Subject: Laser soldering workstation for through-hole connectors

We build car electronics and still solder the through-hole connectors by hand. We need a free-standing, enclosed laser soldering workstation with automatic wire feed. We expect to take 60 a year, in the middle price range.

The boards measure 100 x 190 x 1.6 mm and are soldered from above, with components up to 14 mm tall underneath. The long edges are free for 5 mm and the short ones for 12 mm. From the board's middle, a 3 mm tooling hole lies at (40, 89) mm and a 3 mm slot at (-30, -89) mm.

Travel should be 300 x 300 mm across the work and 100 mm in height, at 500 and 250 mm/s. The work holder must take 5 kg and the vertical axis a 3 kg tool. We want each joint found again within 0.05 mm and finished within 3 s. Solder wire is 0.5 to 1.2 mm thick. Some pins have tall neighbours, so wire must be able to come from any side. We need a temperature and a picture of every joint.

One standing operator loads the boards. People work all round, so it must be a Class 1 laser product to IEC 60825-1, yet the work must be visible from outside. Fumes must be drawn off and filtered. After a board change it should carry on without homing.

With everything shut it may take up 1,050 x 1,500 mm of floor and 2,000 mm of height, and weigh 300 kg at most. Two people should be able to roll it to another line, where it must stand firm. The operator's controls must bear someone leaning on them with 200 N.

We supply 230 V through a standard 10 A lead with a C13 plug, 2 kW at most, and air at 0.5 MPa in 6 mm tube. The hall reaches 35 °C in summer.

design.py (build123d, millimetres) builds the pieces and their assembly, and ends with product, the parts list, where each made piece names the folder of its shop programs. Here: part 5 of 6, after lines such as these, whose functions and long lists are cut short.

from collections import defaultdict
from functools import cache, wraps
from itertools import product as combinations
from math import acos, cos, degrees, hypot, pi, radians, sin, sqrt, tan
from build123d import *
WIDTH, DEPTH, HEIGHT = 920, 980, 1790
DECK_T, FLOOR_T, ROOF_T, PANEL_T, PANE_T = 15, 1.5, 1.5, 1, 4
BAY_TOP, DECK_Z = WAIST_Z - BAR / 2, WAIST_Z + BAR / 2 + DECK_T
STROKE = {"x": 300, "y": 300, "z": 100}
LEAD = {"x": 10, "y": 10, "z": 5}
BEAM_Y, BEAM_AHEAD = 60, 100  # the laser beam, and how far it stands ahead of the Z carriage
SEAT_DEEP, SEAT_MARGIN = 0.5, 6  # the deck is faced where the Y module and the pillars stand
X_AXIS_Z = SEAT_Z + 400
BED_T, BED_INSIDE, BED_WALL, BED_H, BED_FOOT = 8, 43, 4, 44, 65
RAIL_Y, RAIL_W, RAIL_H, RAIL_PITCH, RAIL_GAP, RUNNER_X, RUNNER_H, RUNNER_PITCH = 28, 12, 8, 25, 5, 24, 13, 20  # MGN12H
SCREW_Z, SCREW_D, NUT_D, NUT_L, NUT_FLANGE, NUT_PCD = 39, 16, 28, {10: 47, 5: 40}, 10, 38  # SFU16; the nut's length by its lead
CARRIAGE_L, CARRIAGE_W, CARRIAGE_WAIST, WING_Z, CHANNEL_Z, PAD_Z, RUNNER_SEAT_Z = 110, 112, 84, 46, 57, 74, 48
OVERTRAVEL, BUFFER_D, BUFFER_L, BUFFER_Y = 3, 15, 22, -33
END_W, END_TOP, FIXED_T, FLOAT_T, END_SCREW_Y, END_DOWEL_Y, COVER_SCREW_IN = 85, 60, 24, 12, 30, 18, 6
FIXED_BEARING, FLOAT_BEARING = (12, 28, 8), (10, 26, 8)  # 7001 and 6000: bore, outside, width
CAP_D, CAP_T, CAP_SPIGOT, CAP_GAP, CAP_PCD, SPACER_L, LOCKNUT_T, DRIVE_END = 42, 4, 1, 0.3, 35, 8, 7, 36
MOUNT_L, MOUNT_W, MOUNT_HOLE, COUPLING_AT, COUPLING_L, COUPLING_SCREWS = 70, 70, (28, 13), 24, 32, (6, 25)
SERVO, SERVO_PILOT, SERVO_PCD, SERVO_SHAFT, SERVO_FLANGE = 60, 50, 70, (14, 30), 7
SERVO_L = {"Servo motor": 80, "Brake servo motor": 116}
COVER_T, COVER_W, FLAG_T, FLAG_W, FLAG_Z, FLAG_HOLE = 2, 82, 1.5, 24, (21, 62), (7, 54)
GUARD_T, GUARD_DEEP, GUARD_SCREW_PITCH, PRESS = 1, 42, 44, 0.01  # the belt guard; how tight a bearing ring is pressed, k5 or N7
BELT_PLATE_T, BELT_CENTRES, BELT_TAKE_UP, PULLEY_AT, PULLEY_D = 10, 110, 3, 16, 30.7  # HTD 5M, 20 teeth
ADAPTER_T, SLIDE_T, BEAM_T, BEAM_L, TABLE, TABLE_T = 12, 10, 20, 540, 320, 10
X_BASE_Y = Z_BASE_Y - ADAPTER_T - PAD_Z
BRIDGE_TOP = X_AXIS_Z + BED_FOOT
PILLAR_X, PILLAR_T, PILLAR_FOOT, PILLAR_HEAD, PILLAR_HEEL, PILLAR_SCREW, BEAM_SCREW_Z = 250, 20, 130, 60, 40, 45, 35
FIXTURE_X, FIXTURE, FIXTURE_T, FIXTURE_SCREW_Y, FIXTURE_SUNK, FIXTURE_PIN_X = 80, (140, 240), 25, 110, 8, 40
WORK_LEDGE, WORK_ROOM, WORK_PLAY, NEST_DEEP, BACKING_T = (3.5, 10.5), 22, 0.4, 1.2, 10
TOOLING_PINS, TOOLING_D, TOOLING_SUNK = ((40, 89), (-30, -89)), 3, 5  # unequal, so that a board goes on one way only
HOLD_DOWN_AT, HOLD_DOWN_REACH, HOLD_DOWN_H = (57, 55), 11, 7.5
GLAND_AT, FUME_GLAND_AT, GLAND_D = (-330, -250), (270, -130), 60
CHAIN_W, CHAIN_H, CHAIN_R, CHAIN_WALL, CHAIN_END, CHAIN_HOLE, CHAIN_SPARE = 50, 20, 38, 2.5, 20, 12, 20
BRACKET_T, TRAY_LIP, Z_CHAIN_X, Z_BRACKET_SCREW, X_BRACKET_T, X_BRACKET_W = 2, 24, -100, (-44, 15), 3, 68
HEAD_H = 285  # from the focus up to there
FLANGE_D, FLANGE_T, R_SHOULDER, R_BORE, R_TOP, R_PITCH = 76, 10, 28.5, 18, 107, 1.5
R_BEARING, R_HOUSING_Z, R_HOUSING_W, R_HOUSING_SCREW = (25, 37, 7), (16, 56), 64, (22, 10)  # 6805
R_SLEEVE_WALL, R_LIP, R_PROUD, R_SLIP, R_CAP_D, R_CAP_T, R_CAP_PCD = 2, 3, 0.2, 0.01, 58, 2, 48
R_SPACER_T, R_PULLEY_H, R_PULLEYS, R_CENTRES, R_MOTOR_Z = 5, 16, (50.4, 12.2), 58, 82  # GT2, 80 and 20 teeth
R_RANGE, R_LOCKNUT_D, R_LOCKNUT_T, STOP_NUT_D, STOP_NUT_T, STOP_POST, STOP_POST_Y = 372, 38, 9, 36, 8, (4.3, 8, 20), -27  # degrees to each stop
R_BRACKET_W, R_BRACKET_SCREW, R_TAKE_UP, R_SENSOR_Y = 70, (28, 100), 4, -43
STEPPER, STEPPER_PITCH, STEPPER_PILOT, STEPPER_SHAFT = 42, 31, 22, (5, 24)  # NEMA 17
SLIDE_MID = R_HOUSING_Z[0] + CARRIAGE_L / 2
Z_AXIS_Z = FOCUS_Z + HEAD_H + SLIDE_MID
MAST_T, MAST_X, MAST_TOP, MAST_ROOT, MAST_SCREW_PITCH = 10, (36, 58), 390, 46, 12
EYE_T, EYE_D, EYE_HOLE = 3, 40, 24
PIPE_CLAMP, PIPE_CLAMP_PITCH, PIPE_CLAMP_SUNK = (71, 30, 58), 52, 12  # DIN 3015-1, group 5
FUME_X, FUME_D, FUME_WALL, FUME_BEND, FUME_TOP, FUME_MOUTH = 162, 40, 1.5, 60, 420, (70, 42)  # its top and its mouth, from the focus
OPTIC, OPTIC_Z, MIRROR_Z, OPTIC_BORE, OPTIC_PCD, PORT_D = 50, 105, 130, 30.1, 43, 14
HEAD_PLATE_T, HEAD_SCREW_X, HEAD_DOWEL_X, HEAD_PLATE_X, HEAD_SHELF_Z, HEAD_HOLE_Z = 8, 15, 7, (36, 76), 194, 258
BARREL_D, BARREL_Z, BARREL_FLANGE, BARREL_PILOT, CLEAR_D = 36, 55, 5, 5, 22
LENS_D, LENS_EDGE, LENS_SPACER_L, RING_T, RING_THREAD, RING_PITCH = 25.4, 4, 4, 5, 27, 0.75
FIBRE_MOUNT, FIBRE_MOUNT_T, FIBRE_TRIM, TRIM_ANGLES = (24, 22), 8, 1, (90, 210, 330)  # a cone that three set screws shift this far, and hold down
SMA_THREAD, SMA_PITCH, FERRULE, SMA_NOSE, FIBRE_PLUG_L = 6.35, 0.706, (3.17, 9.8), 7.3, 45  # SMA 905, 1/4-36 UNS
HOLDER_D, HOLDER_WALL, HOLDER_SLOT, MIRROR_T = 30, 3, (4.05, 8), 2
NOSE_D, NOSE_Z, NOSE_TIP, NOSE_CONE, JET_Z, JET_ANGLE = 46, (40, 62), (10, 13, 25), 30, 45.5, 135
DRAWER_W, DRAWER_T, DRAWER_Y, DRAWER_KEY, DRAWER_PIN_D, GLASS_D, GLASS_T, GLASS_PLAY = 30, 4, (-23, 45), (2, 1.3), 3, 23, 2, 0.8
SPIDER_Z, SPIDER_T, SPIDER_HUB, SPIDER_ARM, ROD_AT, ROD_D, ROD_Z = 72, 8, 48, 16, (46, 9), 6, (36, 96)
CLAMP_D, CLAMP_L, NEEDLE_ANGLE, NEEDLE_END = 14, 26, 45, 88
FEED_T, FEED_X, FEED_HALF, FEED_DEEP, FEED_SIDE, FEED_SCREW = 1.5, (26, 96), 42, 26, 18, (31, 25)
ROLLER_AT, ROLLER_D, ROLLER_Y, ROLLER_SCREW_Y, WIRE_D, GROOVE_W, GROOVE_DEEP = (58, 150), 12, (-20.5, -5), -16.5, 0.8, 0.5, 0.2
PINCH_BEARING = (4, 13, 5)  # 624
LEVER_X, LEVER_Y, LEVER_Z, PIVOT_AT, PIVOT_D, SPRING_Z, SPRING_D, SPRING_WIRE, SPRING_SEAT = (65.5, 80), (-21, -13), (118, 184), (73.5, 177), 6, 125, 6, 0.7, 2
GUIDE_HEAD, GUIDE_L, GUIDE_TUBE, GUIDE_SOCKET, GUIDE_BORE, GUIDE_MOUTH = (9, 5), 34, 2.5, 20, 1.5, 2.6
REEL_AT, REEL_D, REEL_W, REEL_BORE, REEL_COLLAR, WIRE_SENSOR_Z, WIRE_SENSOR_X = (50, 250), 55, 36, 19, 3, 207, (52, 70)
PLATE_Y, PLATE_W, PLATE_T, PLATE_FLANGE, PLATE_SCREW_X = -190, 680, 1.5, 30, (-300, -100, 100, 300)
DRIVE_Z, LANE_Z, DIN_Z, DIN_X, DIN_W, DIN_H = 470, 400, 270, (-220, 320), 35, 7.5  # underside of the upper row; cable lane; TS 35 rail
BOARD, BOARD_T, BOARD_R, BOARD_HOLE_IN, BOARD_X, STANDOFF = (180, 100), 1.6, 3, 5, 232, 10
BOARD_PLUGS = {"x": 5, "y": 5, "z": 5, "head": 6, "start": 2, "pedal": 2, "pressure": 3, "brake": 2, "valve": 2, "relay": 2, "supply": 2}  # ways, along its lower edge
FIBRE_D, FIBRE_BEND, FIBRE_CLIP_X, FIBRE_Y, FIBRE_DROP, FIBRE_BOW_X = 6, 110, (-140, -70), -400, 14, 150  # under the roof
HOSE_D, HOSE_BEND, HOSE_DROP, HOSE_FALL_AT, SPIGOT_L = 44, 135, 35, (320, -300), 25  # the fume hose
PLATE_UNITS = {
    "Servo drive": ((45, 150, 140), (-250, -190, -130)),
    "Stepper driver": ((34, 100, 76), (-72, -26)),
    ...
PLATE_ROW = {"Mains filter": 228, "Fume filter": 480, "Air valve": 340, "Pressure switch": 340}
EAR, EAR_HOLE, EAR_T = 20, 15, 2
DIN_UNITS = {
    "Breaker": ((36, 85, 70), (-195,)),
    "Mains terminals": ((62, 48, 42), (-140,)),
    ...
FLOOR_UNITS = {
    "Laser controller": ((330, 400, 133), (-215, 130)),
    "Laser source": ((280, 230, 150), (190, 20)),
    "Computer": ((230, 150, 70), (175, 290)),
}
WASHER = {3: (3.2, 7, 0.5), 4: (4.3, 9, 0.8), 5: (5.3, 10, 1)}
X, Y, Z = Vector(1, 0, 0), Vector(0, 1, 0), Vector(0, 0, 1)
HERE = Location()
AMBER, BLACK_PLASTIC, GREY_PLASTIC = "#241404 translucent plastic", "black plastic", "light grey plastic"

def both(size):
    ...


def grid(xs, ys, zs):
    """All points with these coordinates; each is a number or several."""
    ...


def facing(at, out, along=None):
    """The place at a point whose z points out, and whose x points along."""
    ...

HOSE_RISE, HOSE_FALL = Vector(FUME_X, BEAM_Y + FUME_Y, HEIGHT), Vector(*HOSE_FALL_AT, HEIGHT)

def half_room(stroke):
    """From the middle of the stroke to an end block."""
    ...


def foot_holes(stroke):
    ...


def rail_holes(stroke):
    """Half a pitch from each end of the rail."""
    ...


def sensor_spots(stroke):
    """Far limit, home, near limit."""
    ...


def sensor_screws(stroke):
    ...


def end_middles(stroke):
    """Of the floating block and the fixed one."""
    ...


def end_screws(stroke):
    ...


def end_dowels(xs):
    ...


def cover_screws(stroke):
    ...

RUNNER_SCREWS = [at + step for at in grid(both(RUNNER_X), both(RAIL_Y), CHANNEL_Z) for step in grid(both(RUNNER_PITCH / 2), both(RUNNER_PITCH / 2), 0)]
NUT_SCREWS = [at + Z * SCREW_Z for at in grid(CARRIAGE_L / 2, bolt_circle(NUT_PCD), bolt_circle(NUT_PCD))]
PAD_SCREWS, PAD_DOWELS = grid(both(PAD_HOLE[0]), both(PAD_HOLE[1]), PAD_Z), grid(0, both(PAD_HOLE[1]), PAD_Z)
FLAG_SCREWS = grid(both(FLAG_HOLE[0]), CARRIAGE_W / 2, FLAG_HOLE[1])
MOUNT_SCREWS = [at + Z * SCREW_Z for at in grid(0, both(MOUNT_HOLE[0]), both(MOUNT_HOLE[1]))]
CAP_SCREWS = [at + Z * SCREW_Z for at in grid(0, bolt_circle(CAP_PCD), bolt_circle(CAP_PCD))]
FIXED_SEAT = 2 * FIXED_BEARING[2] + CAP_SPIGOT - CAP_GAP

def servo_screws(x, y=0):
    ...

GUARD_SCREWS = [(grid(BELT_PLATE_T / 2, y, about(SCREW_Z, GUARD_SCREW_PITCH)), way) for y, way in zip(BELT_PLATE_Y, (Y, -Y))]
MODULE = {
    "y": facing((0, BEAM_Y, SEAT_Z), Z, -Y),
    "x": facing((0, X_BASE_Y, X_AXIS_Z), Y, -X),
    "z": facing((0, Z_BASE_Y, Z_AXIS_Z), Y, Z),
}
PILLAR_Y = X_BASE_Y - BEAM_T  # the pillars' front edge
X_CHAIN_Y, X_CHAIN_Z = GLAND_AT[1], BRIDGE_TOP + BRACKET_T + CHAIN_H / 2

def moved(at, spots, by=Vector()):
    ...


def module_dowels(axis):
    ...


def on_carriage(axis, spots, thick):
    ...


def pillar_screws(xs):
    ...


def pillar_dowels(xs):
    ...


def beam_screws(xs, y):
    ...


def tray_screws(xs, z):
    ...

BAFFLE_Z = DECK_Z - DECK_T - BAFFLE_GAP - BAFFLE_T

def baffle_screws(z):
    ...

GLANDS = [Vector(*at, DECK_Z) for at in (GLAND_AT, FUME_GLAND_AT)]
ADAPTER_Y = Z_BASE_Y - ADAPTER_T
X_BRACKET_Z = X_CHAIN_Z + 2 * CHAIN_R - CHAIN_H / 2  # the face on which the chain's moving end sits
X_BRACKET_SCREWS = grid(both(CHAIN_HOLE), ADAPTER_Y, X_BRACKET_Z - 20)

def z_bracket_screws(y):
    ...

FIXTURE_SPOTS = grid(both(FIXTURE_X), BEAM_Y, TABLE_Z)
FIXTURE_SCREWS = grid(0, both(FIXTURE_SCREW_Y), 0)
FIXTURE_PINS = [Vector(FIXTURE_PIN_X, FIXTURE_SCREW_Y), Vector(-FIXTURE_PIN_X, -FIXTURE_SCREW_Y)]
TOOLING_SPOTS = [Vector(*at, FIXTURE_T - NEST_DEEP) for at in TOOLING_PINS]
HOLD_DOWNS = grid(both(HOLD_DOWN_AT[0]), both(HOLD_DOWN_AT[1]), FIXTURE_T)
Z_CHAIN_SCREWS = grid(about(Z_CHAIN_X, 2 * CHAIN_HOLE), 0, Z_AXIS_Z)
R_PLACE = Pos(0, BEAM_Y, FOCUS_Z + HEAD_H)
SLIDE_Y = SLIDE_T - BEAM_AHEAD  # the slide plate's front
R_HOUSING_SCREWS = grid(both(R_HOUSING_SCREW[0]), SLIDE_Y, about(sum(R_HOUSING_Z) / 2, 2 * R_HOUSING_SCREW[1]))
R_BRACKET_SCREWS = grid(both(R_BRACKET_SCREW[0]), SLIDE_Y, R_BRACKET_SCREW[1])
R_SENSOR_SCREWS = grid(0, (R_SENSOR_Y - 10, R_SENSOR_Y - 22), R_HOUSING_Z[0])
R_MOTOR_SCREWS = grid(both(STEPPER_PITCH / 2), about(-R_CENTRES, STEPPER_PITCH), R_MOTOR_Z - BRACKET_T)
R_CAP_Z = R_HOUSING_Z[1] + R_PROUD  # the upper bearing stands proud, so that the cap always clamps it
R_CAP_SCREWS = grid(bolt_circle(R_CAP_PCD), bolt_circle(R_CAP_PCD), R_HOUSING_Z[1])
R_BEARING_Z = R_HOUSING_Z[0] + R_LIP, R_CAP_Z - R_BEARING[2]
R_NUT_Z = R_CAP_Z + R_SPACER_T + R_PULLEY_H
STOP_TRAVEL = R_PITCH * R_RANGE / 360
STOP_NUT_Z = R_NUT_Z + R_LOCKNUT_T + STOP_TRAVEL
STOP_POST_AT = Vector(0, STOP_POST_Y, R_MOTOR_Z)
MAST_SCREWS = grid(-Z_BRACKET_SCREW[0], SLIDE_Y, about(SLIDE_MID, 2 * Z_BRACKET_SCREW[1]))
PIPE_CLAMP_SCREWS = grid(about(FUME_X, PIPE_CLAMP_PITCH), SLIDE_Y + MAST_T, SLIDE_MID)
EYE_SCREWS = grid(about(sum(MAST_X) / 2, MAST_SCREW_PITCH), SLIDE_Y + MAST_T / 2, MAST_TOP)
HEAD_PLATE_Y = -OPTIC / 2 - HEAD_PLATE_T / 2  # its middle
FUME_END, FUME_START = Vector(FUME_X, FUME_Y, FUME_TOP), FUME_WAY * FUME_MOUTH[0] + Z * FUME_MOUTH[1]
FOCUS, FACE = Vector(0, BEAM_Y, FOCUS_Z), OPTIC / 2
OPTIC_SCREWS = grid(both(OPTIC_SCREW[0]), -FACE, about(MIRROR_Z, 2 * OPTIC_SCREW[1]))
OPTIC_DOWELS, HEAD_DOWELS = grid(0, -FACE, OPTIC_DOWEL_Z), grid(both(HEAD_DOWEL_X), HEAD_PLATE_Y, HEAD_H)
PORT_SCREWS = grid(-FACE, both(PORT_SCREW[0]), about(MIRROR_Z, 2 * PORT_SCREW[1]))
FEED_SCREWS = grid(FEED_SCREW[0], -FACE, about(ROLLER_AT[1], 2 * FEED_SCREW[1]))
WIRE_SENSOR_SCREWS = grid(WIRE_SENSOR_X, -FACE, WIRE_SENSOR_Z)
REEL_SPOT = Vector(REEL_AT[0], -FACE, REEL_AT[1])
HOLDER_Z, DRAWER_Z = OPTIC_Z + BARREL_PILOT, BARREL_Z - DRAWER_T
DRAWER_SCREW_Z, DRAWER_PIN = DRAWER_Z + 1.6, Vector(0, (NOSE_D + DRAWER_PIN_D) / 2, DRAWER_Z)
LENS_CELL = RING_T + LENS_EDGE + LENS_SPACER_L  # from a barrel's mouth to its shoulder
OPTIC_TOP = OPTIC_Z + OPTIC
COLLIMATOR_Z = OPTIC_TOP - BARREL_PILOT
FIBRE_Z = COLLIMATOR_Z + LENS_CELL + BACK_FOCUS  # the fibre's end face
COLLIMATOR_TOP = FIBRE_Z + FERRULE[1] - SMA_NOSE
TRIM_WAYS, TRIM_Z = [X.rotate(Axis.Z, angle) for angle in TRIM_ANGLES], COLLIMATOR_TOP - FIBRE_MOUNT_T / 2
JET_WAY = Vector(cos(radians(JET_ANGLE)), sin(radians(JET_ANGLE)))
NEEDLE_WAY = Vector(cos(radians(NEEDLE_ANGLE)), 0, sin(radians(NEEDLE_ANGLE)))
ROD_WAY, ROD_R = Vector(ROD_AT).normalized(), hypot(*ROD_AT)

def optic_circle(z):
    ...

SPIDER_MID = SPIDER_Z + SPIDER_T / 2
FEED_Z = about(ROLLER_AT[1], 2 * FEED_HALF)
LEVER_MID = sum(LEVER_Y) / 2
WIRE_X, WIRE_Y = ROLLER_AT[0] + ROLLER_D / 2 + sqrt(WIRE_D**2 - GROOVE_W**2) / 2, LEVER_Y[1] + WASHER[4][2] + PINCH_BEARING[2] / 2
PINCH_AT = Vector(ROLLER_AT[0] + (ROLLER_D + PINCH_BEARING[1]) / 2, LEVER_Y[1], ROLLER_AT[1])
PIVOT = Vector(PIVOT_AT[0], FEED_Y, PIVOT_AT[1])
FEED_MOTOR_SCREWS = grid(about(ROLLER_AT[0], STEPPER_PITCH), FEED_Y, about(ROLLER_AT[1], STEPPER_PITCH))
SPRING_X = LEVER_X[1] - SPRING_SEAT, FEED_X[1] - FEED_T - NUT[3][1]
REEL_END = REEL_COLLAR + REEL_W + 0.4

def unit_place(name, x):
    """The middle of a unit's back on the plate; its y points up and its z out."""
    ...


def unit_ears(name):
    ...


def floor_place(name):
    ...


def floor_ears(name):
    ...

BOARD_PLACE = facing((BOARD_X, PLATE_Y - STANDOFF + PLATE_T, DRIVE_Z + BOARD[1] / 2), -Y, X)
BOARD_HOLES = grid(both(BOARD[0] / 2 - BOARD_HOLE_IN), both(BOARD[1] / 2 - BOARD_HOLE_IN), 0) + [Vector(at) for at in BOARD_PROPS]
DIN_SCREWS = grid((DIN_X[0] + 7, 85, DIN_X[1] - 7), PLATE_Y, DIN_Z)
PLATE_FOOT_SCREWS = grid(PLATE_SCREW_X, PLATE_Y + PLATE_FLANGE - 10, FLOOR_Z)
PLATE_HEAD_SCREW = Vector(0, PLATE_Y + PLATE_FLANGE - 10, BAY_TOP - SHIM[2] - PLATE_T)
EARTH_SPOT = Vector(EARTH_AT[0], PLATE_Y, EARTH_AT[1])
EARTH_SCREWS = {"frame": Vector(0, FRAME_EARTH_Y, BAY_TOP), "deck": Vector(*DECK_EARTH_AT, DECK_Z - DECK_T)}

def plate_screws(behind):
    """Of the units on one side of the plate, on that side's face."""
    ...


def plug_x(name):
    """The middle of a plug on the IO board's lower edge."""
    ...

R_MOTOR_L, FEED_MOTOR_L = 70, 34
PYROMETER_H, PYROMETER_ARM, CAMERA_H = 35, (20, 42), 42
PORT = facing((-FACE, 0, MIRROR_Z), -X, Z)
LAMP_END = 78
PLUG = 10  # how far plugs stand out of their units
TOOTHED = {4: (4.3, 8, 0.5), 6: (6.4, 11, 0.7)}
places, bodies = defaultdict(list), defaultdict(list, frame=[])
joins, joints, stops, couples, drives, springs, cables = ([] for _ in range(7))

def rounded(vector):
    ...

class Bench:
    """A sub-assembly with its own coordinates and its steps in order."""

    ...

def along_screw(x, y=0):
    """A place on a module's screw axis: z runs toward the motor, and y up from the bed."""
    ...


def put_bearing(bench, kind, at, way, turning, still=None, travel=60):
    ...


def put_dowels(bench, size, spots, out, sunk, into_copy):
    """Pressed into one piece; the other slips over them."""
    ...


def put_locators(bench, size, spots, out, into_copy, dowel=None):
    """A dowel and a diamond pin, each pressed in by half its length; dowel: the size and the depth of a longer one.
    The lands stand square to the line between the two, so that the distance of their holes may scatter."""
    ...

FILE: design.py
def build_module(axis, on):
    """A linear axis: its bed stays with the body on, and its carriage starts the body named after the axis."""
    stroke, rotor = STROKE[axis], f"{axis} screw"
    size, room = "Short" if axis == "z" else "Long", half_room(stroke)
    face = room + FIXED_T
    module = Bench(f"{axis} module", MODULE[axis], on)
    bed_copy = module.put(f"{size} bed")
    module.step([module.copy(f"{size} rail", Pos(0, y, BED_T)) for y in both(RAIL_Y)], Z)
    module.screws("Cap screw M3x10", grid(rail_holes(stroke), both(RAIL_Y), BED_T + RAIL_H - 4.5), -Z, travel=20)
    module.step([module.copy("Runner block", Pos(at), axis) for at in grid(both(RUNNER_X), both(RAIL_Y), BED_T)], X, face + 60)
    for x in end_middles(stroke):
        put_locators(module, "4x14", end_dowels(x), Z, bed_copy)

    train = module.sub("screw and carriage")
    screw, nut = train.step([train.copy(f"{size} ball screw", along_screw(0), rotor), train.copy(f"{size} ball nut", along_screw(CARRIAGE_L / 2), axis)])
    slide = train.sub("carriage", body=axis)
    carriage = slide.put("Carriage")
    put_locators(slide, "4x14", PAD_DOWELS, Z, carriage)
    train.fit(slide, -X, room + 80)
    train.screws("Cap screw M5x20", [at + X * NUT_FLANGE for at in NUT_SCREWS], -X, axis)
    buffers = []
    for piece, end, at in (("Floating block", -1, Pos(-room - FLOAT_T, 0, 0) * Rot(0, 0, 180)), ("Fixed block", 1, Pos(face, 0, 0))):
        support = train.sub(piece)
        support.put(piece, at)
        buffers += support.each("Buffer", [(end * room, BUFFER_Y, SCREW_Z)], X * -end)
        if end < 0:
            inner, _ = put_bearing(support, "Floating", along_screw(-room - 2 - FLOAT_BEARING[2]), -X, rotor)
            joins.append([inner, screw, "press"])
        else:
            for k in (0, 1):
                put_bearing(support, "Fixed", along_screw(face - FIXED_SEAT + k * FIXED_BEARING[2]), X, rotor)
            support.put("Bearing cap", along_screw(face + CAP_GAP), X)
            support.screws("Cap screw M3x10", [at + X * (face + CAP_GAP + CAP_T) for at in CAP_SCREWS], -X)
        train.fit(support, X * end, 90)
    train.put("Bearing spacer", along_screw(face + CAP_GAP - CAP_SPIGOT), X, body=rotor)
    train.put("Screw locknut", along_screw(face + CAP_GAP - CAP_SPIGOT + SPACER_L), X, body=rotor)
    module.fit(train, Z, 80)
    module.screws("Countersunk screw M5x16", end_screws(stroke), Z)
    module.screws("Cap screw M3x30", [at - Z * (CHANNEL_Z - RUNNER_SEAT_Z) for at in RUNNER_SCREWS], -Z, axis, 60)

    module.step([module.copy("Slot sensor", Pos(at)) for at in sensor_spots(stroke)], Y)
    module.screws("Button screw M3x8", [at + Z * 3 for at in sensor_screws(stroke)], -Z, then=[Y * 40])

    forward = X * (1 if axis == "z" else -1)  # the product's +x, +y or +z
    module.joint(axis, "slide", on, (0, 0, SCREW_Z), forward, range=list(both(stroke / 2 + OVERTRAVEL)))
    for buffer, end in zip(buffers, both(forward.X * (stroke / 2 + OVERTRAVEL))):
        stops.append({"joint": axis, "at": end, "between": [carriage, buffer]})
    module.joint(rotor, "hinge", on, (0, 0, SCREW_Z), forward)
    couples.append({"follows": rotor, "drive": axis, "ratio": -360 / LEAD[axis], "between": [screw, nut], "unit": True})
    motor = fit_belt_drive(module, face, rotor) if axis == "y" else fit_direct_drive(module, face, rotor, "Brake servo" if axis == "z" else "Servo")
    thrust = 0.9 * 2000 * pi / LEAD[axis]  # newtons for each newton metre
    drives.append({"joint": axis, "by": motor, "rated": round(0.64 * thrust), "peak": round(1.91 * thrust), "speed": 50 * LEAD[axis], "brake": axis == "z"})

    module.put(f"{size} cover", HERE, Z)
    module.screws("Button screw M3x8", cover_screws(stroke), -Z)
    module.put("Sensor flag", HERE, Z, body=axis)
    module.screws("Button screw M3x6", [at + Y * FLAG_T for at in FLAG_SCREWS], -Y, axis)
    return module


def fit_direct_drive(module, face, rotor, kind):
    module.put("Coupling", along_screw(face + COUPLING_AT), X, body=rotor)
    module.put("Motor mount", Pos(face, 0, 0), X, 90)
    module.screws("Cap screw M5x50", [at + X * (face + 40) for at in MOUNT_SCREWS], -X, travel=90)
    at = facing((face + MOUNT_L, 0, SCREW_Z), -X, -Y)
    motor = module.step([module.copy(f"{kind} motor", at), module.copy(f"{kind} shaft", at, rotor)], X)
    module.screws("Cap screw M5x16", servo_screws(face + MOUNT_L + SERVO_FLANGE), -X, travel=140)
    flats = FLOAT_BEARING[0] / 2 - 0.5, SERVO_SHAFT[0] / 2 - 0.5
    module.screws("Set screw M4x8", [(face + COUPLING_AT + x, 0, SCREW_Z + flat + 8) for x, flat in zip(COUPLING_SCREWS, flats)], -Z, rotor, 40)
    return motor


def fit_belt_drive(module, face, rotor):
    module.put("Belt plate", Pos(face, 0, 0), X)
    module.screws("Cap screw M5x20", [at + X * (face + BELT_PLATE_T) for at in MOUNT_SCREWS], -X)
    at = along_screw(face, BELT_CENTRES)
    motor = module.step([module.copy("Servo motor", at), module.copy("Servo shaft", at, "y motor")], -X)
    module.screws("Cap screw M5x25", servo_screws(face - SERVO_FLANGE, BELT_CENTRES), X, travel=110)
    module.each("Locknut M5", servo_screws(face + BELT_PLATE_T, BELT_CENTRES), X)
    wheels = []
    for piece, y, body, d in (("Servo pulley", BELT_CENTRES, "y motor", SERVO_SHAFT[0]), ("Screw pulley", 0, rotor, FLOAT_BEARING[0])):
        wheels.append(module.put(piece, along_screw(face + PULLEY_AT, y), X, body=body))
        module.screws("Set screw M4x5", [(face + PULLEY_AT + 3.5, y, SCREW_Z + d / 2 + 4.5)], -Z, body, 40)
    band = module.put("Y belt", along_screw(face + PULLEY_AT + 8.5), in_place="wound")
    module.put("Belt guard", Pos(face, 0, 0) * Rot(0, 0, -90), X)
    for spots, way in GUARD_SCREWS:
        module.screws("Button screw M3x6", [at + X * face - way * GUARD_T for at in spots], way)
    module.joint("y motor", "hinge", "frame", (face, BELT_CENTRES, SCREW_Z), -X)
    couples.append({"follows": "y motor", "drive": rotor, "between": wheels, "belt": band})
    return motor


def set_screw(bench, size, tip, into, body=None):
    """With its tip on this point."""
    bench.screws(f"Set screw {size}", [Vector(tip) - into * int(size.split("x")[1])], into, body, 20)


def build_feeder(head):
    feeder = head.sub("feeder")
    feeder.put("Feeder frame")
    at = facing((ROLLER_AT[0], -FACE, ROLLER_AT[1]), Y, -X)
    motor = feeder.step([feeder.copy("Feed motor", at), feeder.copy("Feed motor shaft", at * Rot(0, 0, -90), "feed")], -Y)
    feeder.screws("Button screw M3x5", FEED_MOTOR_SCREWS, -Y, travel=40)
    roller = feeder.put("Drive roller", facing((ROLLER_AT[0], 0, ROLLER_AT[1]), Y, X), Y, body="feed")
    set_screw(feeder, "M3x4", (ROLLER_AT[0] - STEPPER_SHAFT[0] / 2 + 0.5, ROLLER_SCREW_Y, ROLLER_AT[1]), X, "feed")
    feeder.each("Lever bush", [PIVOT], Y)
    arm = feeder.sub("lever", body="pinch lever")
    arm.put("Pinch lever")
    arm.each("Washer M4", [PINCH_AT], Y)
    seat_y = WASHER[4][2]
    _, pinch = put_bearing(arm, "Pinch", facing(PINCH_AT + Y * seat_y, Y), Y, "pinch lever", "pinch roller")
    arm.screws("Cap screw M4x12", [PINCH_AT + Y * (seat_y + PINCH_BEARING[2])], -Y)
    feeder.fit(arm, Y)
    top = Vector(PIVOT.X, LEVER_Y[1] + 0.1, PIVOT.Z)
    feeder.each("Washer M4", [top], Y)
    feeder.bolts("Cap screw M4x20", [top + Y * seat_y], -Y, top.Y + seat_y + FACE, "Locknut")
    spring = feeder.each("Pinch spring", [(SPRING_X[0], LEVER_MID, SPRING_Z)], X)[0]
    feeder.steps[-1].update({"from": rounded(feeder.way(Y))})
    feeder.put("Nut M3", facing((FEED_X[1] - FEED_T, LEVER_MID, SPRING_Z), -X), Y)
    feeder.screws("Button screw M3x10", [(FEED_X[1], LEVER_MID, SPRING_Z)], -X)
    for z, way in zip(FEED_Z, (Z, -Z)):
        feeder.put("Nut M6", facing(Vector(WIRE_X, WIRE_Y, z) + way * FEED_T, way, Y), Y)
        feeder.put("Wire guide", facing((WIRE_X, WIRE_Y, z), way), -way)
    feeder.joint("feed", "hinge", "r", (ROLLER_AT[0], WIRE_Y, ROLLER_AT[1]), Y)
    feeder.joint("pinch lever", "hinge", "r", PIVOT + Y * 6, -Y, range=[0, 4])
    feeder.joint("pinch roller", "hinge", "pinch lever", PINCH_AT + Y * 3, Y)
    # The rollers are drawn shut. In use the wire lies between them, lifts the lever by 0.6 to 2.4 degrees, is pressed
    # with 19 to 24 N, turns the pinch roller and draws the reel round
    stops.append({"joint": "pinch lever", "at": 0, "between": [pinch, roller]})
    couples.append({"follows": "pinch roller", "drive": "feed", "between": [pinch, roller], "friction": True})
    ends = [rounded(feeder.point((x, LEVER_MID, SPRING_Z))) for x in SPRING_X]
    springs.append({"copy": spring, "from": ["pinch lever", ends[0]], "to": ["r", ends[1]]})
    drives.append({"joint": "feed", "by": motor, "rated": 0.2, "peak": 0.28, "speed": 510, "brake": False})
    return feeder


def build_optics(head):
    """Fibre mount, drawer, rods and clamps slide or turn once their set screws are eased; they are drawn set, without joints"""
    optics = head.sub("optics")
    body = optics.put("Optic body")
    put_locators(optics, "4x14", OPTIC_DOWELS, -Y, body, dowel=("4x20", 12.5))
    barrel = optics.sub("barrel")
    barrel.put("Lens barrel")
    barrel.put("Lens spacer", Pos(0, 0, BARREL_Z + RING_T + LENS_EDGE), -Z)
    barrel.put("Lens", Pos(0, 0, BARREL_Z + RING_T), -Z)
    barrel.put("Lens ring", Pos(0, 0, BARREL_Z), -Z)
    optics.fit(barrel, -Z)
    optics.screws("Cap screw M3x10", optic_circle(OPTIC_Z - BARREL_FLANGE), Z)
    holder = optics.sub("mirror")
    joins.append([holder.put("Mirror holder"), holder.put("Dichroic mirror", facing((0, 0, MIRROR_Z), X + Z, X - Z), Z), "glue"])
    optics.fit(holder, Z)
    set_screw(optics, "M3x8", (0, HOLDER_D / 2, HOLDER_Z + 6), -Y)

    collimator = optics.sub("collimator")
    collimator.put("Collimator barrel")
    collimator.put("Collimator lens", facing((0, 0, COLLIMATOR_Z + LENS_CELL), -Z), -Z)
    collimator.put("Lens spacer", Pos(0, 0, COLLIMATOR_Z + RING_T), -Z)
    collimator.put("Lens ring", Pos(0, 0, COLLIMATOR_Z), -Z)
    collimator.put("Fibre mount", Pos(0, 0, COLLIMATOR_TOP - FIBRE_MOUNT_T), Z)
    for way in TRIM_WAYS:
        set_screw(collimator, "M3x6", way * (sum(FIBRE_MOUNT) / 4 + 0.15) + Z * TRIM_Z, -way)
    collimator.put("Fibre socket", Pos(0, 0, COLLIMATOR_TOP), Z)
    optics.fit(collimator, Z)
    optics.screws("Cap screw M3x10", optic_circle(OPTIC_TOP + BARREL_FLANGE), -Z, travel=70)
    optics.put("Pyrometer", PORT, -X)
    optics.screws("Cap screw M3x8", [at - X * 4 for at in PORT_SCREWS], X, travel=50)
    optics.put("Camera", PORT * Pos(0, 0, PYROMETER_H), -X)

    optics.put("Rod spider", HERE, -Z)
    set_screw(optics, "M4x5", (0, BARREL_D / 2, SPIDER_MID), -Y)
    optics.put("Nose", HERE, -Z)
    for way in (X, -X):
        set_screw(optics, "M3x4", way * BARREL_D / 2 + Z * (BARREL_Z + NOSE_Z[1]) / 2, -way)
    drawer = optics.sub("drawer")
    tray_copy = drawer.put("Glass drawer")
    put_dowels(drawer, "3x8", [DRAWER_PIN], -Z, DRAWER_T - 0.2, tray_copy)
    joins.append([drawer.put("Cover glass", Pos(0, 0, BARREL_Z - 0.5 - GLASS_T), Z), tray_copy, "rests"])
    optics.fit(drawer, Y, 70)
    set_screw(optics, "M3x8", (DRAWER_W / 2 - 0.05, 0, DRAWER_SCREW_Z), -X)
    optics.put("Air elbow", facing(JET_WAY * NOSE_D / 2 + Z * JET_Z, JET_WAY, Z), JET_WAY)
    for piece, turn in (("Wire needle", 0), ("Lamp", 180)):
        side = optics.view(Rot(0, 0, turn))
        side.put("Rod", Pos(*ROD_AT, ROD_Z[0]), -Z, 70)
        clamp, centre = side.sub(piece), NEEDLE_WAY * ROD_AT[0] / NEEDLE_WAY.X
        clamp.put("Rod clamp", facing(centre + Y * ROD_AT[1] / 2, Y, X))
        clamp.put(piece, facing((0, 0, 0), NEEDLE_WAY), -NEEDLE_WAY)
        set_screw(clamp, "M4x5", centre - Y * ROD_D / 2, Y)
        side.fit(clamp, -Z, 70)
        set_screw(side, "M4x5", centre + Y * (ROD_AT[1] + ROD_D / 2), -Y)
    for way in both(ROD_WAY):
        set_screw(optics, "M3x4", way * (ROD_R + ROD_D / 2) + Z * SPIDER_MID, -way)
    return optics


def put_r_locknut(unit, z):
    nut = unit.put("R locknut", Pos(0, 0, z), Z, body="r")
    set_screw(unit, "M5x6", (0, R_BEARING[0] / 2, z + R_LOCKNUT_T / 2), -Y, "r")
    return nut


def build_r_unit():
    """The slide plate with the R axis, and the head under it."""
    unit = Bench("R unit", R_PLACE, "z")
    unit.put("Slide plate")
    unit.put("R housing", HERE, Y)
    unit.screws("Cap screw M5x20", [at - Y * SLIDE_T for at in R_HOUSING_SCREWS], Y)
    unit.put("R home sensor", HERE, -Z)
    unit.screws("Cap screw M3x18", [at - Z * 12 for at in R_SENSOR_SCREWS], Z)
    put_bearing(unit, "R", Pos(0, 0, R_BEARING_Z[0]), Z, "r")
    unit.put("R sleeve", HERE, Z)
    put_bearing(unit, "R", Pos(0, 0, R_BEARING_Z[1]), Z, "r")
    unit.put("R bearing cap", HERE, Z)
    unit.screws("Button screw M3x8", [at + Z * (R_PROUD + R_CAP_T) for at in R_CAP_SCREWS], -Z)

    head = unit.sub("head", Pos(0, 0, -HEAD_H), "r")
    plate = head.put("Head plate")
    put_locators(head, "4x14", HEAD_DOWELS, Z, plate)
    shaft = head.put("R shaft", Pos(0, 0, HEAD_H), Z)
    head.screws("Cap screw M4x20", grid(both(HEAD_SCREW_X), HEAD_PLATE_Y, HEAD_H + FLANGE_T), -Z)
    head.screws("Cap screw M4x8", [(0, FLANGE_D / 2, HEAD_H + FLANGE_T / 2)], -Y)  # its head is the home flag
    head.fit(build_optics(head), Y, 120)
    head.screws("Cap screw M4x14", [at - Y * HEAD_PLATE_T for at in OPTIC_SCREWS], Y)
    head.fit(build_feeder(head), Y, 120)
    head.screws("Button screw M4x8", [at + Y * FEED_T for at in FEED_SCREWS], -Y, travel=70)
    head.put("Wire sensor", HERE, Y)
    head.screws("Cap screw M3x25", [at + Y * 20 for at in WIRE_SENSOR_SCREWS], -Y)
    head.each("Reel axle", [REEL_SPOT], Y)
    head.screws("Cap screw M6x20", [REEL_SPOT - Y * HEAD_PLATE_T], Y)
    head.each("Solder reel", [REEL_SPOT + Y * (REEL_COLLAR + 0.2)], Y, 50, "reel")
    head.each("Reel screw", [REEL_SPOT + Y * REEL_END], Y)
    head.joint("reel", "hinge", "r", REEL_SPOT + Y * REEL_END / 2, Y)
    unit.fit(head, -Z, R_TOP + 20)

    unit.put("R spacer", Pos(0, 0, R_CAP_Z), Z, body="r")
    wheel = unit.put("R pulley", facing((0, 0, R_NUT_Z), -Z, -X), Z, body="r")
    lower = put_r_locknut(unit, R_NUT_Z)
    set_screw(unit, "M4x5", (0, R_BEARING[0] / 2, R_NUT_Z - 3.5), -Y, "r")
    drive, at = unit.sub("motor"), facing((0, -R_CENTRES, R_MOTOR_Z), -Z, -X)
    drive.put("R motor bracket")
    motor = drive.step([drive.copy("R motor", at), drive.copy("R motor shaft", at, "r motor")], Z)
    drive.screws("Button screw M3x6", R_MOTOR_SCREWS, Z)
    drive.each("Stop post", [STOP_POST_AT], Z)
    drive.bolts("Cap screw M4x30", [STOP_POST_AT + Z * STOP_POST[2]], -Z, STOP_POST[2] + BRACKET_T, "Locknut")
    pinion = drive.put("R motor pulley", at * Pos(0, 0, R_MOTOR_Z - R_NUT_Z), -Z, body="r motor")
    set_screw(drive, "M3x4", (0, STEPPER_SHAFT[0] / 2 - 0.5 - R_CENTRES, R_NUT_Z - 3.5), -Y, "r motor")
    unit.fit(drive, Z, 80)
    unit.screws("Button screw M4x10", [at + Y * BRACKET_T for at in R_BRACKET_SCREWS], -Y, travel=70)
    band = unit.put("R belt", facing((0, 0, R_NUT_Z - 8.5), -Z, -Y), in_place="wound")
    nut = unit.put("R stop nut", HERE, Z, 25, "r stop", then=[Y * 80])
    upper = put_r_locknut(unit, STOP_NUT_Z + STOP_NUT_T + STOP_TRAVEL)
    # The motor's encoder counts whole turns, unpowered too, so the head is never homed a turn out; the home switch only checks the belt.
    unit.joint("r", "hinge", "z", (0, 0, sum(R_HOUSING_Z) / 2), Z, range=list(both(R_RANGE)))
    unit.joint("r stop", "slide", "z", (0, 0, STOP_NUT_Z + STOP_NUT_T / 2), Z, range=list(both(STOP_TRAVEL)))
    couples.append({"follows": "r stop", "drive": "r", "ratio": -R_PITCH / 360, "between": [nut, shaft]})
    stops.extend({"joint": "r stop", "at": end, "between": [nut, locknut]} for end, locknut in zip(both(STOP_TRAVEL), (lower, upper)))
    unit.joint("r motor", "hinge", "z", (0, -R_CENTRES, R_MOTOR_Z), Z)
    couples.append({"follows": "r motor", "drive": "r", "between": [pinion, wheel], "belt": band})
    drives.append({"joint": "r", "by": motor, "rated": 1.2, "peak": 1.6, "speed": 720, "brake": False})
    return unit


def fit_mast(slide):
    """The fume pipe and the loom's eye; the fibre's plug then goes down through the eye and the R shaft."""
    mast, front = slide.sub("mast"), SLIDE_Y + MAST_T + PIPE_CLAMP[2]
    mast.put("Mast")
    inner = mast.put("Pipe clamp", facing((FUME_X, SLIDE_Y + MAST_T, SLIDE_MID), Y, X), Y)
    pipe = mast.put("Fume pipe", Pos(0, 0, -HEAD_H), Y)
    outer = mast.put("Pipe clamp", facing((FUME_X, front, SLIDE_MID), -Y, X), Y)
    mast.screws("Cap screw M6x55", [Vector(at.X, front - PIPE_CLAMP_SUNK, at.Z) for at in PIPE_CLAMP_SCREWS], -Y, travel=80)
    joins.extend([half, pipe, "clamp"] for half in (inner, outer))
    eye = mast.put("Loom eye", HERE, Z)
    mast.screws("Button screw M4x10", [at + Z * EYE_T for at in EYE_SCREWS], -Z)
    joins.append([mast.put("Loom grommet", Pos(0, 0, MAST_TOP + EYE_T), Z), eye, "snap"])
    slide.fit(mast, X, 150)
    slide.screws("Cap screw M5x18", [at + Y * MAST_T for at in MAST_SCREWS], -Y, travel=130)
    slide.put("Fibre plug", Pos(0, 0, FIBRE_Z - HEAD_H), Z, HEAD_H + MAST_TOP, "r")


def build_fixture(table, at):
    """Boards are laid in by hand, and the four hold-downs turned over their edges."""
    fixture = table.sub(f"fixture {len(places['Fixture']) + 1}", Pos(at))
    nest = fixture.put("Fixture")
    put_dowels(fixture, "3x8", TOOLING_SPOTS, Z, TOOLING_SUNK, nest)
    joins.append([fixture.put("Backing pad", Pos(0, 0, FIXTURE_T - WORK_ROOM), Z), nest, "glue"])
    joins.append([fixture.put("Work board", Pos(0, 0, FIXTURE_T - NEST_DEEP), Z), nest, "rests"])
    for spot in HOLD_DOWNS:
        name, place = f"hold-down {len(places['Hold-down post']) + 1}", facing(spot, Z, X * -spot.X)
        unit = fixture.step([fixture.copy("Hold-down post", place), fixture.copy("Hold-down arm", place, name)], Z, 20)
        fixture.joint(name, "hinge", table.body, spot + Z * HOLD_DOWN_H / 2, Z, holds_by=unit)  # by its own spring
    return fixture


# The middle of each drag chain's fixed end; the chain leaves along x and returns 2 R further along z.
CHAIN = {"x": Pos(0, X_CHAIN_Y, X_CHAIN_Z), "z": facing((Z_CHAIN_X, ADAPTER_Y + CHAIN_H / 2, Z_AXIS_Z), Y, -Z)}


def fit_chain_ends(bench, axis, fixed, flipped):
    for body, place in ((fixed, HERE), (axis, Pos(0, 0, 2 * CHAIN_R) * Rot(180 * flipped, 0, 0))):
        end = bench.view(CHAIN[axis] * place * Pos(0, 0, -CHAIN_H / 2), body)
        end.put("Chain end", HERE, -X, 70)
        end.screws("Countersunk screw M4x8", grid(0, both(CHAIN_HOLE), CHAIN_WALL), -Z, travel=30, then=[X * -60])

def build_deck():
    """The whole gantry is built and squared on its deck."""
    deck = Bench("deck")
    plate = deck.put("Deck")
    joins.extend([name, plate, "snap"] for name in deck.each("Deck grommet", GLANDS, Z, 60))
    deck.each("Baffle spacer", baffle_screws(DECK_Z - DECK_T), -Z)
    deck.put("Light baffle", HERE, -Z)
    deck.screws("Cap screw M4x30", baffle_screws(BAFFLE_Z), Z)
    deck.each("Toothed washer M6", [EARTH_SCREWS["deck"]], -Z)
    deck.screws("Button screw M6x10", [EARTH_SCREWS["deck"] - Z * TOOTHED[6][2]], Z)
    put_dowels(deck, "6x20", pillar_dowels(both(PILLAR_X)), Z, 10, plate)
    put_locators(deck, "6x20", module_dowels("y"), Z, plate)
    pillars = deck.step([deck.copy("Bridge pillar", Pos(x, 0, 0)) for x in both(PILLAR_X)], Z)
    deck.screws("Cap screw M8x35", [at - Z * (DECK_T - SEAT_DEEP) for at in pillar_screws(both(PILLAR_X))], Z)
    for x, pillar in zip(both(PILLAR_X), pillars):
        put_dowels(deck, "6x20", [Vector(x, PILLAR_Y, X_AXIS_Z)], Y, 10, pillar)
    beam = deck.sub("beam")
    put_locators(beam, "6x20", module_dowels("x"), Y, beam.put("Bridge beam"))
    deck.fit(beam, Y)
    deck.screws("Cap screw M8x30", beam_screws(both(PILLAR_X), X_BASE_Y - 9), -Y, travel=50)
    deck.fit(deck.clinched("Chain tray", tray_screws(0, BRIDGE_TOP + BRACKET_T), -Z, BRACKET_T), Z)
    deck.screws("Button screw M4x10", tray_screws(both(PILLAR_X), BRIDGE_TOP + BRACKET_T), -Z, travel=40)

    def bolt_down(axis, on):
        deck.fit(build_module(axis, on), Z if axis == "y" else Y, 100)
        deck.view(MODULE[axis], on).screws("Cap screw M6x18", foot_holes(STROKE[axis]), -Z, travel=80)

    bolt_down("y", "frame")
    table, pinned = deck.view(body="y"), deck.sub("table", body="y")
    top = pinned.put("Table")
    for at in FIXTURE_SPOTS:
        put_locators(pinned, "4x14", [at + pin for pin in FIXTURE_PINS], Z, top)
    table.fit(pinned, Z)
    table.screws("Countersunk screw M5x20", on_carriage("y", PAD_SCREWS, TABLE_T), -Z)
    for at in FIXTURE_SPOTS:
        table.fit(build_fixture(table, at), Z)
        table.screws("Cap screw M5x25", [at + hole + Z * (FIXTURE_T - FIXTURE_SUNK) for hole in FIXTURE_SCREWS], -Z, travel=50)

    bolt_down("x", "frame")
    adapter = deck.sub("adapter", body="x")
    put_locators(adapter, "6x20", module_dowels("z"), Y, adapter.put("Adapter plate"))
    adapter.fit(adapter.clinched("X chain bracket", tray_screws(0, X_BRACKET_Z), -Z, X_BRACKET_T), -Y)
    adapter.fit(adapter.clinched("Z chain bracket", Z_CHAIN_SCREWS, -Y, 0, Pos(0, ADAPTER_Y - BRACKET_T, 0)), -Y)
    adapter.screws("Button screw M4x10", [at - Y * X_BRACKET_T for at in X_BRACKET_SCREWS] + z_bracket_screws(ADAPTER_Y - BRACKET_T), Y)
    deck.fit(adapter, Y, 200)
    deck.screws("Cap screw M5x16", on_carriage("x", PAD_SCREWS, ADAPTER_T - 6), -Y, "x", 30)
    bolt_down("z", "x")
    deck.fit(build_r_unit(), Y, 100)
    deck.screws("Cap screw M5x16", on_carriage("z", PAD_SCREWS, SLIDE_T - 5.5), -Y, "z", 30)
    deck.fit(deck.clinched("Z chain bracket", Z_CHAIN_SCREWS, Y, BRACKET_T, Pos(0, BEAM_Y + SLIDE_Y, 0), "z"), Y)
    deck.screws("Button screw M4x10", z_bracket_screws(BEAM_Y + SLIDE_Y + BRACKET_T), -Y, "z")
    fit_chain_ends(deck, "x", "frame", False)
    fit_chain_ends(deck, "z", "x", True)
    fit_mast(deck.view(R_PLACE, "z"))
    return deck


def fit_fume_filter(shop):
    """It goes in, and comes out for new filters, by the side doors."""
    name, way_out = "Fume filter", [X * WIDTH / 2]
    (_, _, deep), (x,) = PLATE_UNITS[name]
    shop.put(name, unit_place(name, x), Y, PLATE_FLANGE + 5, then=way_out)
    shop.screws("Button screw M4x6", moved(unit_place(name, x), unit_ears(name), Z * EAR_T), -Y, travel=deep + 20, then=way_out)


def fit_bay(shop, bearer):
    for name in FLOOR_UNITS:
        shop.put(name, floor_place(name), -X if name == "Laser controller" else X, WIDTH / 2)  # by the hatch, or by the side doors
        shop.screws("Button screw M4x8", moved(floor_place(name), floor_ears(name), Z * EAR_T), -Z, travel=HEIGHT)
    panel = shop.sub("electrical plate")
    plate = panel.put("Electrical plate")
    studs = [Vector(at.X, PLATE_Y + PLATE_T, at.Z) for at in moved(BOARD_PLACE, BOARD_HOLES)]
    joins.extend([name, plate, "press"] for name in panel.step([panel.copy("Board standoff", facing(at, -Y)) for at in studs], Y))
    panel.clinch(plate, plate_screws(False), Y, PLATE_T)
    panel.clinch(plate, plate_screws(True), -Y, PLATE_T)
    panel.earth_stud(plate, EARTH_SPOT + Y * PLATE_T, -Y, PLATE_T)
    panel.put("IO board", BOARD_PLACE, -Y)
    panel.screws("Button screw M3x6", moved(BOARD_PLACE, BOARD_HOLES, Z * BOARD_T), Y)
    for name, (_, xs) in PLATE_UNITS.items():
        for x in xs if name != "Fume filter" else ():
            unit = panel.view(unit_place(name, x))
            unit.put(name, HERE, Z)
            unit.screws("Button screw M4x6", [at + Z * EAR_T for at in unit_ears(name)], -Z, travel=160)
    rail_copy = panel.put("DIN rail", facing((0, PLATE_Y, DIN_Z), -Y, X), -Y)
    panel.screws("Button screw M4x6", [at - Y for at in DIN_SCREWS], Y)
    shop.fit(panel, X, WIDTH)
    shop.screws("Button screw M4x6", [at + Z * PLATE_T for at in PLATE_FOOT_SCREWS], -Z, travel=40, then=[Y * 25, X * WIDTH])
    shop.top_screws([PLATE_HEAD_SCREW], PLATE_T, bearer, [Y * 40, X * -WIDTH])
    fit_fume_filter(shop)
    shop.each("Toothed washer M6", [EARTH_SCREWS["frame"]], -Z, then=[X * WIDTH])
    shop.slot_screws("Button screw M6x8", [EARTH_SCREWS["frame"] - Z * TOOTHED[6][2]], Z, TOOTHED[6][2], bearer, travel=30, then=[X * WIDTH])
    for name, (_, xs) in DIN_UNITS.items():
        joins.extend([shop.put(name, facing((x, PLATE_Y, DIN_Z), -Y, X), -Y, DEPTH / 2), rail_copy, "snap"] for x in xs)


# ---------------------------------------------------------------- cables and hoses
POWER, ENCODER, SIGNAL, MAINS, EARTH, LOW_VOLTS, AIR = "#e06a14 rubber", "#2c8a46 rubber", "dark grey rubber", "black rubber", "#9ab820 rubber", "#2848a8 rubber", "#2a7ae0 plastic"
PAIR, SENSOR_CORES = ("#c02018 rubber", "black rubber"), ("#6a4020 rubber", "black rubber", "#2848a8 rubber")
LOOM_PITCH, LOOM_ARCH = (7.2, 7.6), 380  # rows and columns; height over the Z carriage


def cable(d, finish, *way, bend=CHAIN_R + 8):
    """way: corner points; a body's name before those that move with it. The corners are rounded."""
    body, corners = "frame", []
    for item in way:
        if isinstance(item, str):
            body = item
        else:
            corners.append((body, Vector(item)))
    points = [at for _, at in corners]
    runs = [b - a for a, b in zip(points, points[1:])]
    leans = [0, *(tan(radians(a.get_angle(b)) / 2) if a.cross(b).length > 1e-3 else 0 for a, b in zip(runs, runs[1:])), 0]
    room = [run.length / max(a + b, 1e-9) for run, a, b in zip(runs, leans, leans[1:])]
    through = [(corners[0][0], points[0], runs[0])]
    for k, (body, at) in enumerate(corners[1:-1]):
        back = leans[k + 1] * min(bend, room[k], room[k + 1])
        through += [(body, at - runs[k].normalized() * back, runs[k]), (body, at + runs[k + 1].normalized() * back, runs[k + 1])]
    through.append((corners[-1][0], points[-1], runs[-1]))
    through = [b for a, b in zip([None, *through], through) if a is None or (a[1] - b[1]).length > 0.5]
    cables.append({"d": d, "finish": finish, "through": [[body, rounded(at), rounded(run.normalized())] for body, at, run in through]})


def chain_corners(axis, across=0, outward=0):
    """The two corners round which a strand turns in a drag chain."""
    turn = CHAIN_END + CHAIN_SPARE + STROKE[axis] / 4 + CHAIN_R + outward
    return moved(CHAIN[axis], [Vector(turn, across, -outward), Vector(turn, across, 2 * CHAIN_R + outward)])


def terminal(name, copy=0, across=0, deep=None, lower=False):
    """A terminal on the electrical plate, and the point in the cable lane from which its lead comes."""
    if name in BOARD_PLUGS:
        at, lane = (BOARD_PLACE * Pos(plug_x(name), -BOARD[1] / 2, BOARD_T + 4)).position, LANE_Z + 20
    elif name in DIN_UNITS:
        (_, high, depth), xs = DIN_UNITS[name]
        at = Vector(xs[copy] + across, PLATE_Y - (deep or depth / 2), DIN_Z + (-high if lower else high) / 2)
        lane = DIN_Z - 100 if lower else LANE_Z - 25
    else:
        (_, high, depth), xs = PLATE_UNITS[name]
        at = (unit_place(name, xs[copy]) * Pos(across, -high / 2 - PLUG, deep or depth / 2 + 8)).position
        lane = at.Z - 45
    return [at, Vector(at.X, at.Y, lane)]


def socket(name, across=0):
    """A socket on a unit that stands on the bay's floor, and the point above it."""
    _, wide, high = FLOOR_UNITS[name][0]
    at = (floor_place(name) * Pos(across, 25 - wide / 2, high + PLUG)).position
    return [at, Vector(at.X, at.Y, DIN_Z + 70)]


def link(d, finish, first, second, *between):
    cable(d, finish, *first, *between, *reversed(second))


def round_the_plate(z):
    """From the plate's front to its back, past its right edge."""
    return [(PLATE_W / 2 + 25, PLATE_Y - 60, z), (PLATE_W / 2 + 25, PLATE_Y + 70, z)]


def riser(start, row, column):
    """From a terminal along the lane to the foot of the loom; the point where the loom leaves the deck."""
    out, side = row * LOOM_PITCH[0], column * LOOM_PITCH[1]
    x, y = GLAND_AT[0] - out, GLAND_AT[1] + side
    return [start[0], (start[0].X, start[0].Y, LANE_Z - out), (x + 50, y, LANE_Z - out), (x, y, LANE_Z - out)], Vector(x, y, DECK_Z + 45)


def to_x_carriage(start, row, column):
    """Up the left pillar and through the X chain."""
    low, top = riser(start, row, column)
    out, side = row * LOOM_PITCH[0], column * LOOM_PITCH[1]
    lower, upper = chain_corners("x", side, -out)
    return [*low, (top.X, top.Y, lower.Z), lower, "x", upper], upper


def to_z_slide(start, row, column):
    """On through the Z chain, and up out of it."""
    way, upper = to_x_carriage(start, row, column)
    fixed, moving = chain_corners("z", -column * LOOM_PITCH[1], row * LOOM_PITCH[0])
    return [*way, (fixed.X, upper.Y, upper.Z), (fixed.X, fixed.Y, upper.Z), fixed, "z", moving], moving


def in_head(*spots):
    return ["r", *(Vector(at) + FOCUS for at in spots)]


def to_head(start, row, column, in_bore):
    """On in an arch to the eye on the mast, and down the R shaft's bore: torsion cable takes the turn each way."""
    way, moving = to_z_slide(start, row, column)
    crest = Z_AXIS_Z + LOOM_ARCH
    return [*way, (moving.X, moving.Y, crest), (in_bore[0], BEAM_Y + in_bore[1], crest)]


def servo_plug(axis, k):
    """A point out in front of the power (0) or encoder (1) plug of a motor, and the plug itself."""
    face, long = half_room(STROKE[axis]) + FIXED_T, SERVO_L["Brake servo motor" if axis == "z" else "Servo motor"] - (38, 12)[k]
    x, y, way = (face - long, BELT_CENTRES, 1) if axis == "y" else (face + MOUNT_L + long, 0, -1)
    return moved(MODULE[axis], [Vector(x, y + way * (SERVO / 2 + out), SCREW_Z) for out in (55 + 10 * k, 12)])


def sensor_loom(axis, body):
    """Chains an axis's three switches; gives the way into the one nearest the motor."""
    lead = lambda at, x, out: moved(MODULE[axis], [at + Vector(x, y, 7) for y in (6.5, out)])
    spots = sensor_spots(STROKE[axis])
    for a, b in zip(spots, spots[1:]):
        cable(2.5, SIGNAL, body, *lead(a, 1.5, 20), *reversed(lead(b, -1.5, 20)))
    return lead(spots[-1], 1.5, 32)[::-1]


def lay_axis_cables():
    for k, (d, finish) in enumerate(((6.5, POWER), (6, ENCODER))):
        drive = lambda copy: terminal("Servo drive", copy, 16 * k - 8, 60)
        low, top = riser(drive(0), 1.5, k + 1)
        plug = servo_plug("x", k)
        cable(d, finish, *low, (top.X, top.Y, plug[0].Z - 70), plug[0] - Z * 10, plug[1])
        low, top = riser(drive(1), -1.5, k - 2)
        plug, back = servo_plug("y", k), PILLAR_Y - PILLAR_FOOT - 30 - 8 * k
        cable(d, finish, *low, top, (top.X, back, DECK_Z + 25), (plug[0].X, back, DECK_Z + 25), *plug)
        way, upper = to_x_carriage(drive(2), k - 0.5, 2)
        plug = servo_plug("z", k)
        cable(d, finish, *way, (-70, upper.Y, upper.Z), (plug[0].X, ADAPTER_Y - 40, upper.Z + 90), *plug)

    way, upper = to_x_carriage(terminal("Servo drive", 2, 12, 30), -0.5, -2)
    plug = [at - Z * 6 for at in servo_plug("z", 0)]
    cable(4, LOW_VOLTS, *way, (-70, upper.Y, upper.Z), (plug[0].X, ADAPTER_Y - 55, upper.Z + 90), *plug)

    low, top = riser(terminal("x"), 1.5, 0)
    entry = sensor_loom("x", "frame")
    cable(4, SIGNAL, *low, (top.X, top.Y, BRIDGE_TOP - 40), (top.X + 20, entry[0].Y, entry[0].Z), *entry)
    low, top = riser(terminal("y"), -1.5, 0)
    entry, back = sensor_loom("y", "frame"), PILLAR_Y - PILLAR_FOOT - 20
    cable(4, SIGNAL, *low, top + Z * 10, (top.X, back, DECK_Z + 34), (228, back, DECK_Z + 34), (228, entry[0].Y, entry[0].Z), entry[1])
    way, upper = to_x_carriage(terminal("z"), 0.5, 1)
    entry = sensor_loom("z", "x")
    cable(4, SIGNAL, *way, (-50, upper.Y, upper.Z), (-50, -170, upper.Z + 90), (entry[0].X, -150, upper.Z + 90), *entry)

    way, moving = to_z_slide(terminal("Stepper driver", 0), -0.5, 1)
    plug = (R_PLACE * Pos(0, STEPPER / 2 + 3 - R_CENTRES, R_MOTOR_Z + R_MOTOR_L - 1)).position
    cable(5, POWER, *way, (moving.X, moving.Y, plug.Z + 45), plug + Z * 45, plug)
    home = (R_PLACE * Pos(-6, R_SENSOR_Y - 16, R_HOUSING_Z[0] - 6)).position
    for k, finish in enumerate(SENSOR_CORES):
        start, end = plug + Vector(-5, 2 * k - 2, 0), home + Y * (2 * k - 2)
        cable(1.5, finish, "z", start, start + Z * 25, (-48, start.Y, plug.Z + 25), (-48, end.Y, end.Z), end, bend=12)


def lay_head_cables():
    pyrometer = (PORT * Pos(0, PYROMETER_ARM[1] - 6, PYROMETER_ARM[0])).position
    camera = (PORT * Pos(6, 0, PYROMETER_H + CAMERA_H + 7)).position
    elbow = JET_WAY * (NOSE_D / 2 + 14) + Z * (JET_Z + 14)
    feed_plug = Vector(ROLLER_AT[0], 5.5 - FACE - FEED_MOTOR_L, ROLLER_AT[1] + STEPPER / 2 + 6)
    behind, under = HEAD_PLATE_Y - 24, HEAD_H - 22

    def from_back(spots, z, row, column, in_bore):
        """From a unit behind the plate, round its left edge."""
        way = to_head([Vector(0, 0, 0)], row, column, in_bore)
        foot = Vector(way[3])
        return [spots[0], (spots[0].X, spots[0].Y, z), (-PLATE_W / 2 - 45, PLATE_Y + 70, z), (-PLATE_W / 2 - 45, foot.Y, z), (foot.X, foot.Y, z + 90), *way[4:]]

    cable(4, SIGNAL, *from_back(socket("Computer", -60), DIN_Z + 50, 0.5, 0, (-5.5, -2)), *in_head((-5.5, -2, under), camera + Vector(14, 0, 50), camera + Z * 16, camera))
    cable(4, SIGNAL, *to_head(terminal("head"), -0.5, 0, (1, 5.8)), *in_head((1, 5.8, under), pyrometer + Z * 70, pyrometer + Z * 9))
    cable(4, POWER, *to_head(terminal("Stepper driver", 1), 0.5, -1, (3.5, -4.5)), *in_head((3.5, -4.5, HEAD_HOLE_Z + 5), (3.5, behind, HEAD_HOLE_Z + 5), feed_plug + Z * 45, feed_plug))
    cable(4, AIR, *from_back(terminal("Air valve", across=8), DIN_Z + 25, -0.5, -1, (-4.3, 4)), *in_head((-4.3, 4, under), (elbow.X, elbow.Y, COLLIMATOR_TOP), elbow))
    lamp = Vector(-NEEDLE_WAY.X, 0, NEEDLE_WAY.Z)
    for finish, side in zip(PAIR, both(Z * 0.9)):
        way = pyrometer + Vector(-3, 6, 0), pyrometer + Vector(-3, 24, 0), Vector(-72, 30, 95), lamp * (LAMP_END + 22), lamp * LAMP_END
        cable(1.5, finish, *in_head(*(at + side for at in way)))
    cable(2.5, SIGNAL, *in_head(pyrometer + Vector(3, 6, 0), pyrometer + Vector(3, 24, 0), (0, 50, WIRE_SENSOR_Z - 20), (58, 30, WIRE_SENSOR_Z), (58, 20 - FACE, WIRE_SENSOR_Z)))

    # The fibre keeps to wide bends and passes the chains by. Its springy armour stands in a bow from the roof's clips to the mast's eye:
    # 750 is laid there, and the far corner of the X and Z strokes takes 695.
    source, roof = socket("Laser source", -40)[0], HEIGHT - FIBRE_DROP
    riser_x, riser_y = GLAND_AT[0] - 1.5 * LOOM_PITCH[0], GLAND_AT[1] - 2 * LOOM_PITCH[1]
    way = [source, (source.X, source.Y, LANE_Z - 20), (-PLATE_W / 2 - 55, -50, LANE_Z - 20), (-PLATE_W / 2 - 55, riser_y, LANE_Z + 60), (riser_x, riser_y, BAY_TOP - 70), (riser_x, riser_y, HEIGHT - 500)]
    way += [(riser_x, FIBRE_Y, HEIGHT - 250), (riser_x, FIBRE_Y, roof), (FIBRE_BOW_X, FIBRE_Y, roof), "z", (0, BEAM_Y, roof - 55), *in_head((0, 0, FIBRE_Z + FIBRE_PLUG_L))]
    cable(FIBRE_D, "#e8c818 rubber", *way, bend=FIBRE_BEND)

    # The fume hose, 40 inside, stretches to twice its length; its cuffs are clipped on the pipe and on the extractor's spigot.
    spigot = Vector(*FUME_GLAND_AT, PLATE_ROW["Fume filter"] + PLATE_UNITS["Fume filter"][0][1] + SPIGOT_L)
    way = [HOSE_RISE - Z * HOSE_DROP, HOSE_FALL - Z * HOSE_DROP, (*HOSE_FALL_AT, X_AXIS_Z), (*FUME_GLAND_AT, DECK_Z + 100), spigot]
    cable(HOSE_D, "light grey rubber", "z", FOCUS + FUME_END, FOCUS + FUME_END + Z * 40, "frame", *way, bend=HOSE_BEND)

    # solder wire: from the reel through sensor, guides and rollers, then in its PTFE tube to the needle
    outlet, needle = Vector(WIRE_X, WIRE_Y, FEED_Z[0] - GUIDE_HEAD[1]), NEEDLE_WAY * NEEDLE_END
    cable(WIRE_D, "tin", *in_head((REEL_AT[0] + REEL_D / 2 - 3, WIRE_Y, REEL_AT[1] - 5), (WIRE_X, WIRE_Y, WIRE_SENSOR_Z + 14), outlet))
    cable(GUIDE_TUBE, "white plastic", *in_head(outlet, outlet - Z * 8, needle + NEEDLE_WAY * 16, needle))
    cable(WIRE_D, "tin", *in_head(NEEDLE_WAY * 5, NEEDLE_WAY * 1.5))


def lay_drag_chains():
    """Drag chains 15 x 40, R38: each is drawn as its two rows of side links"""
    for axis, fixed in (("x", "frame"), ("z", "x")):
        for across in both(CHAIN_W / 2 - 2):
            start, end = moved(CHAIN[axis], grid(CHAIN_END, across, (0, 2 * CHAIN_R)))
            lower, upper = chain_corners(axis, across)
            cable(8, BLACK_PLASTIC, fixed, start, lower, axis, upper, end)
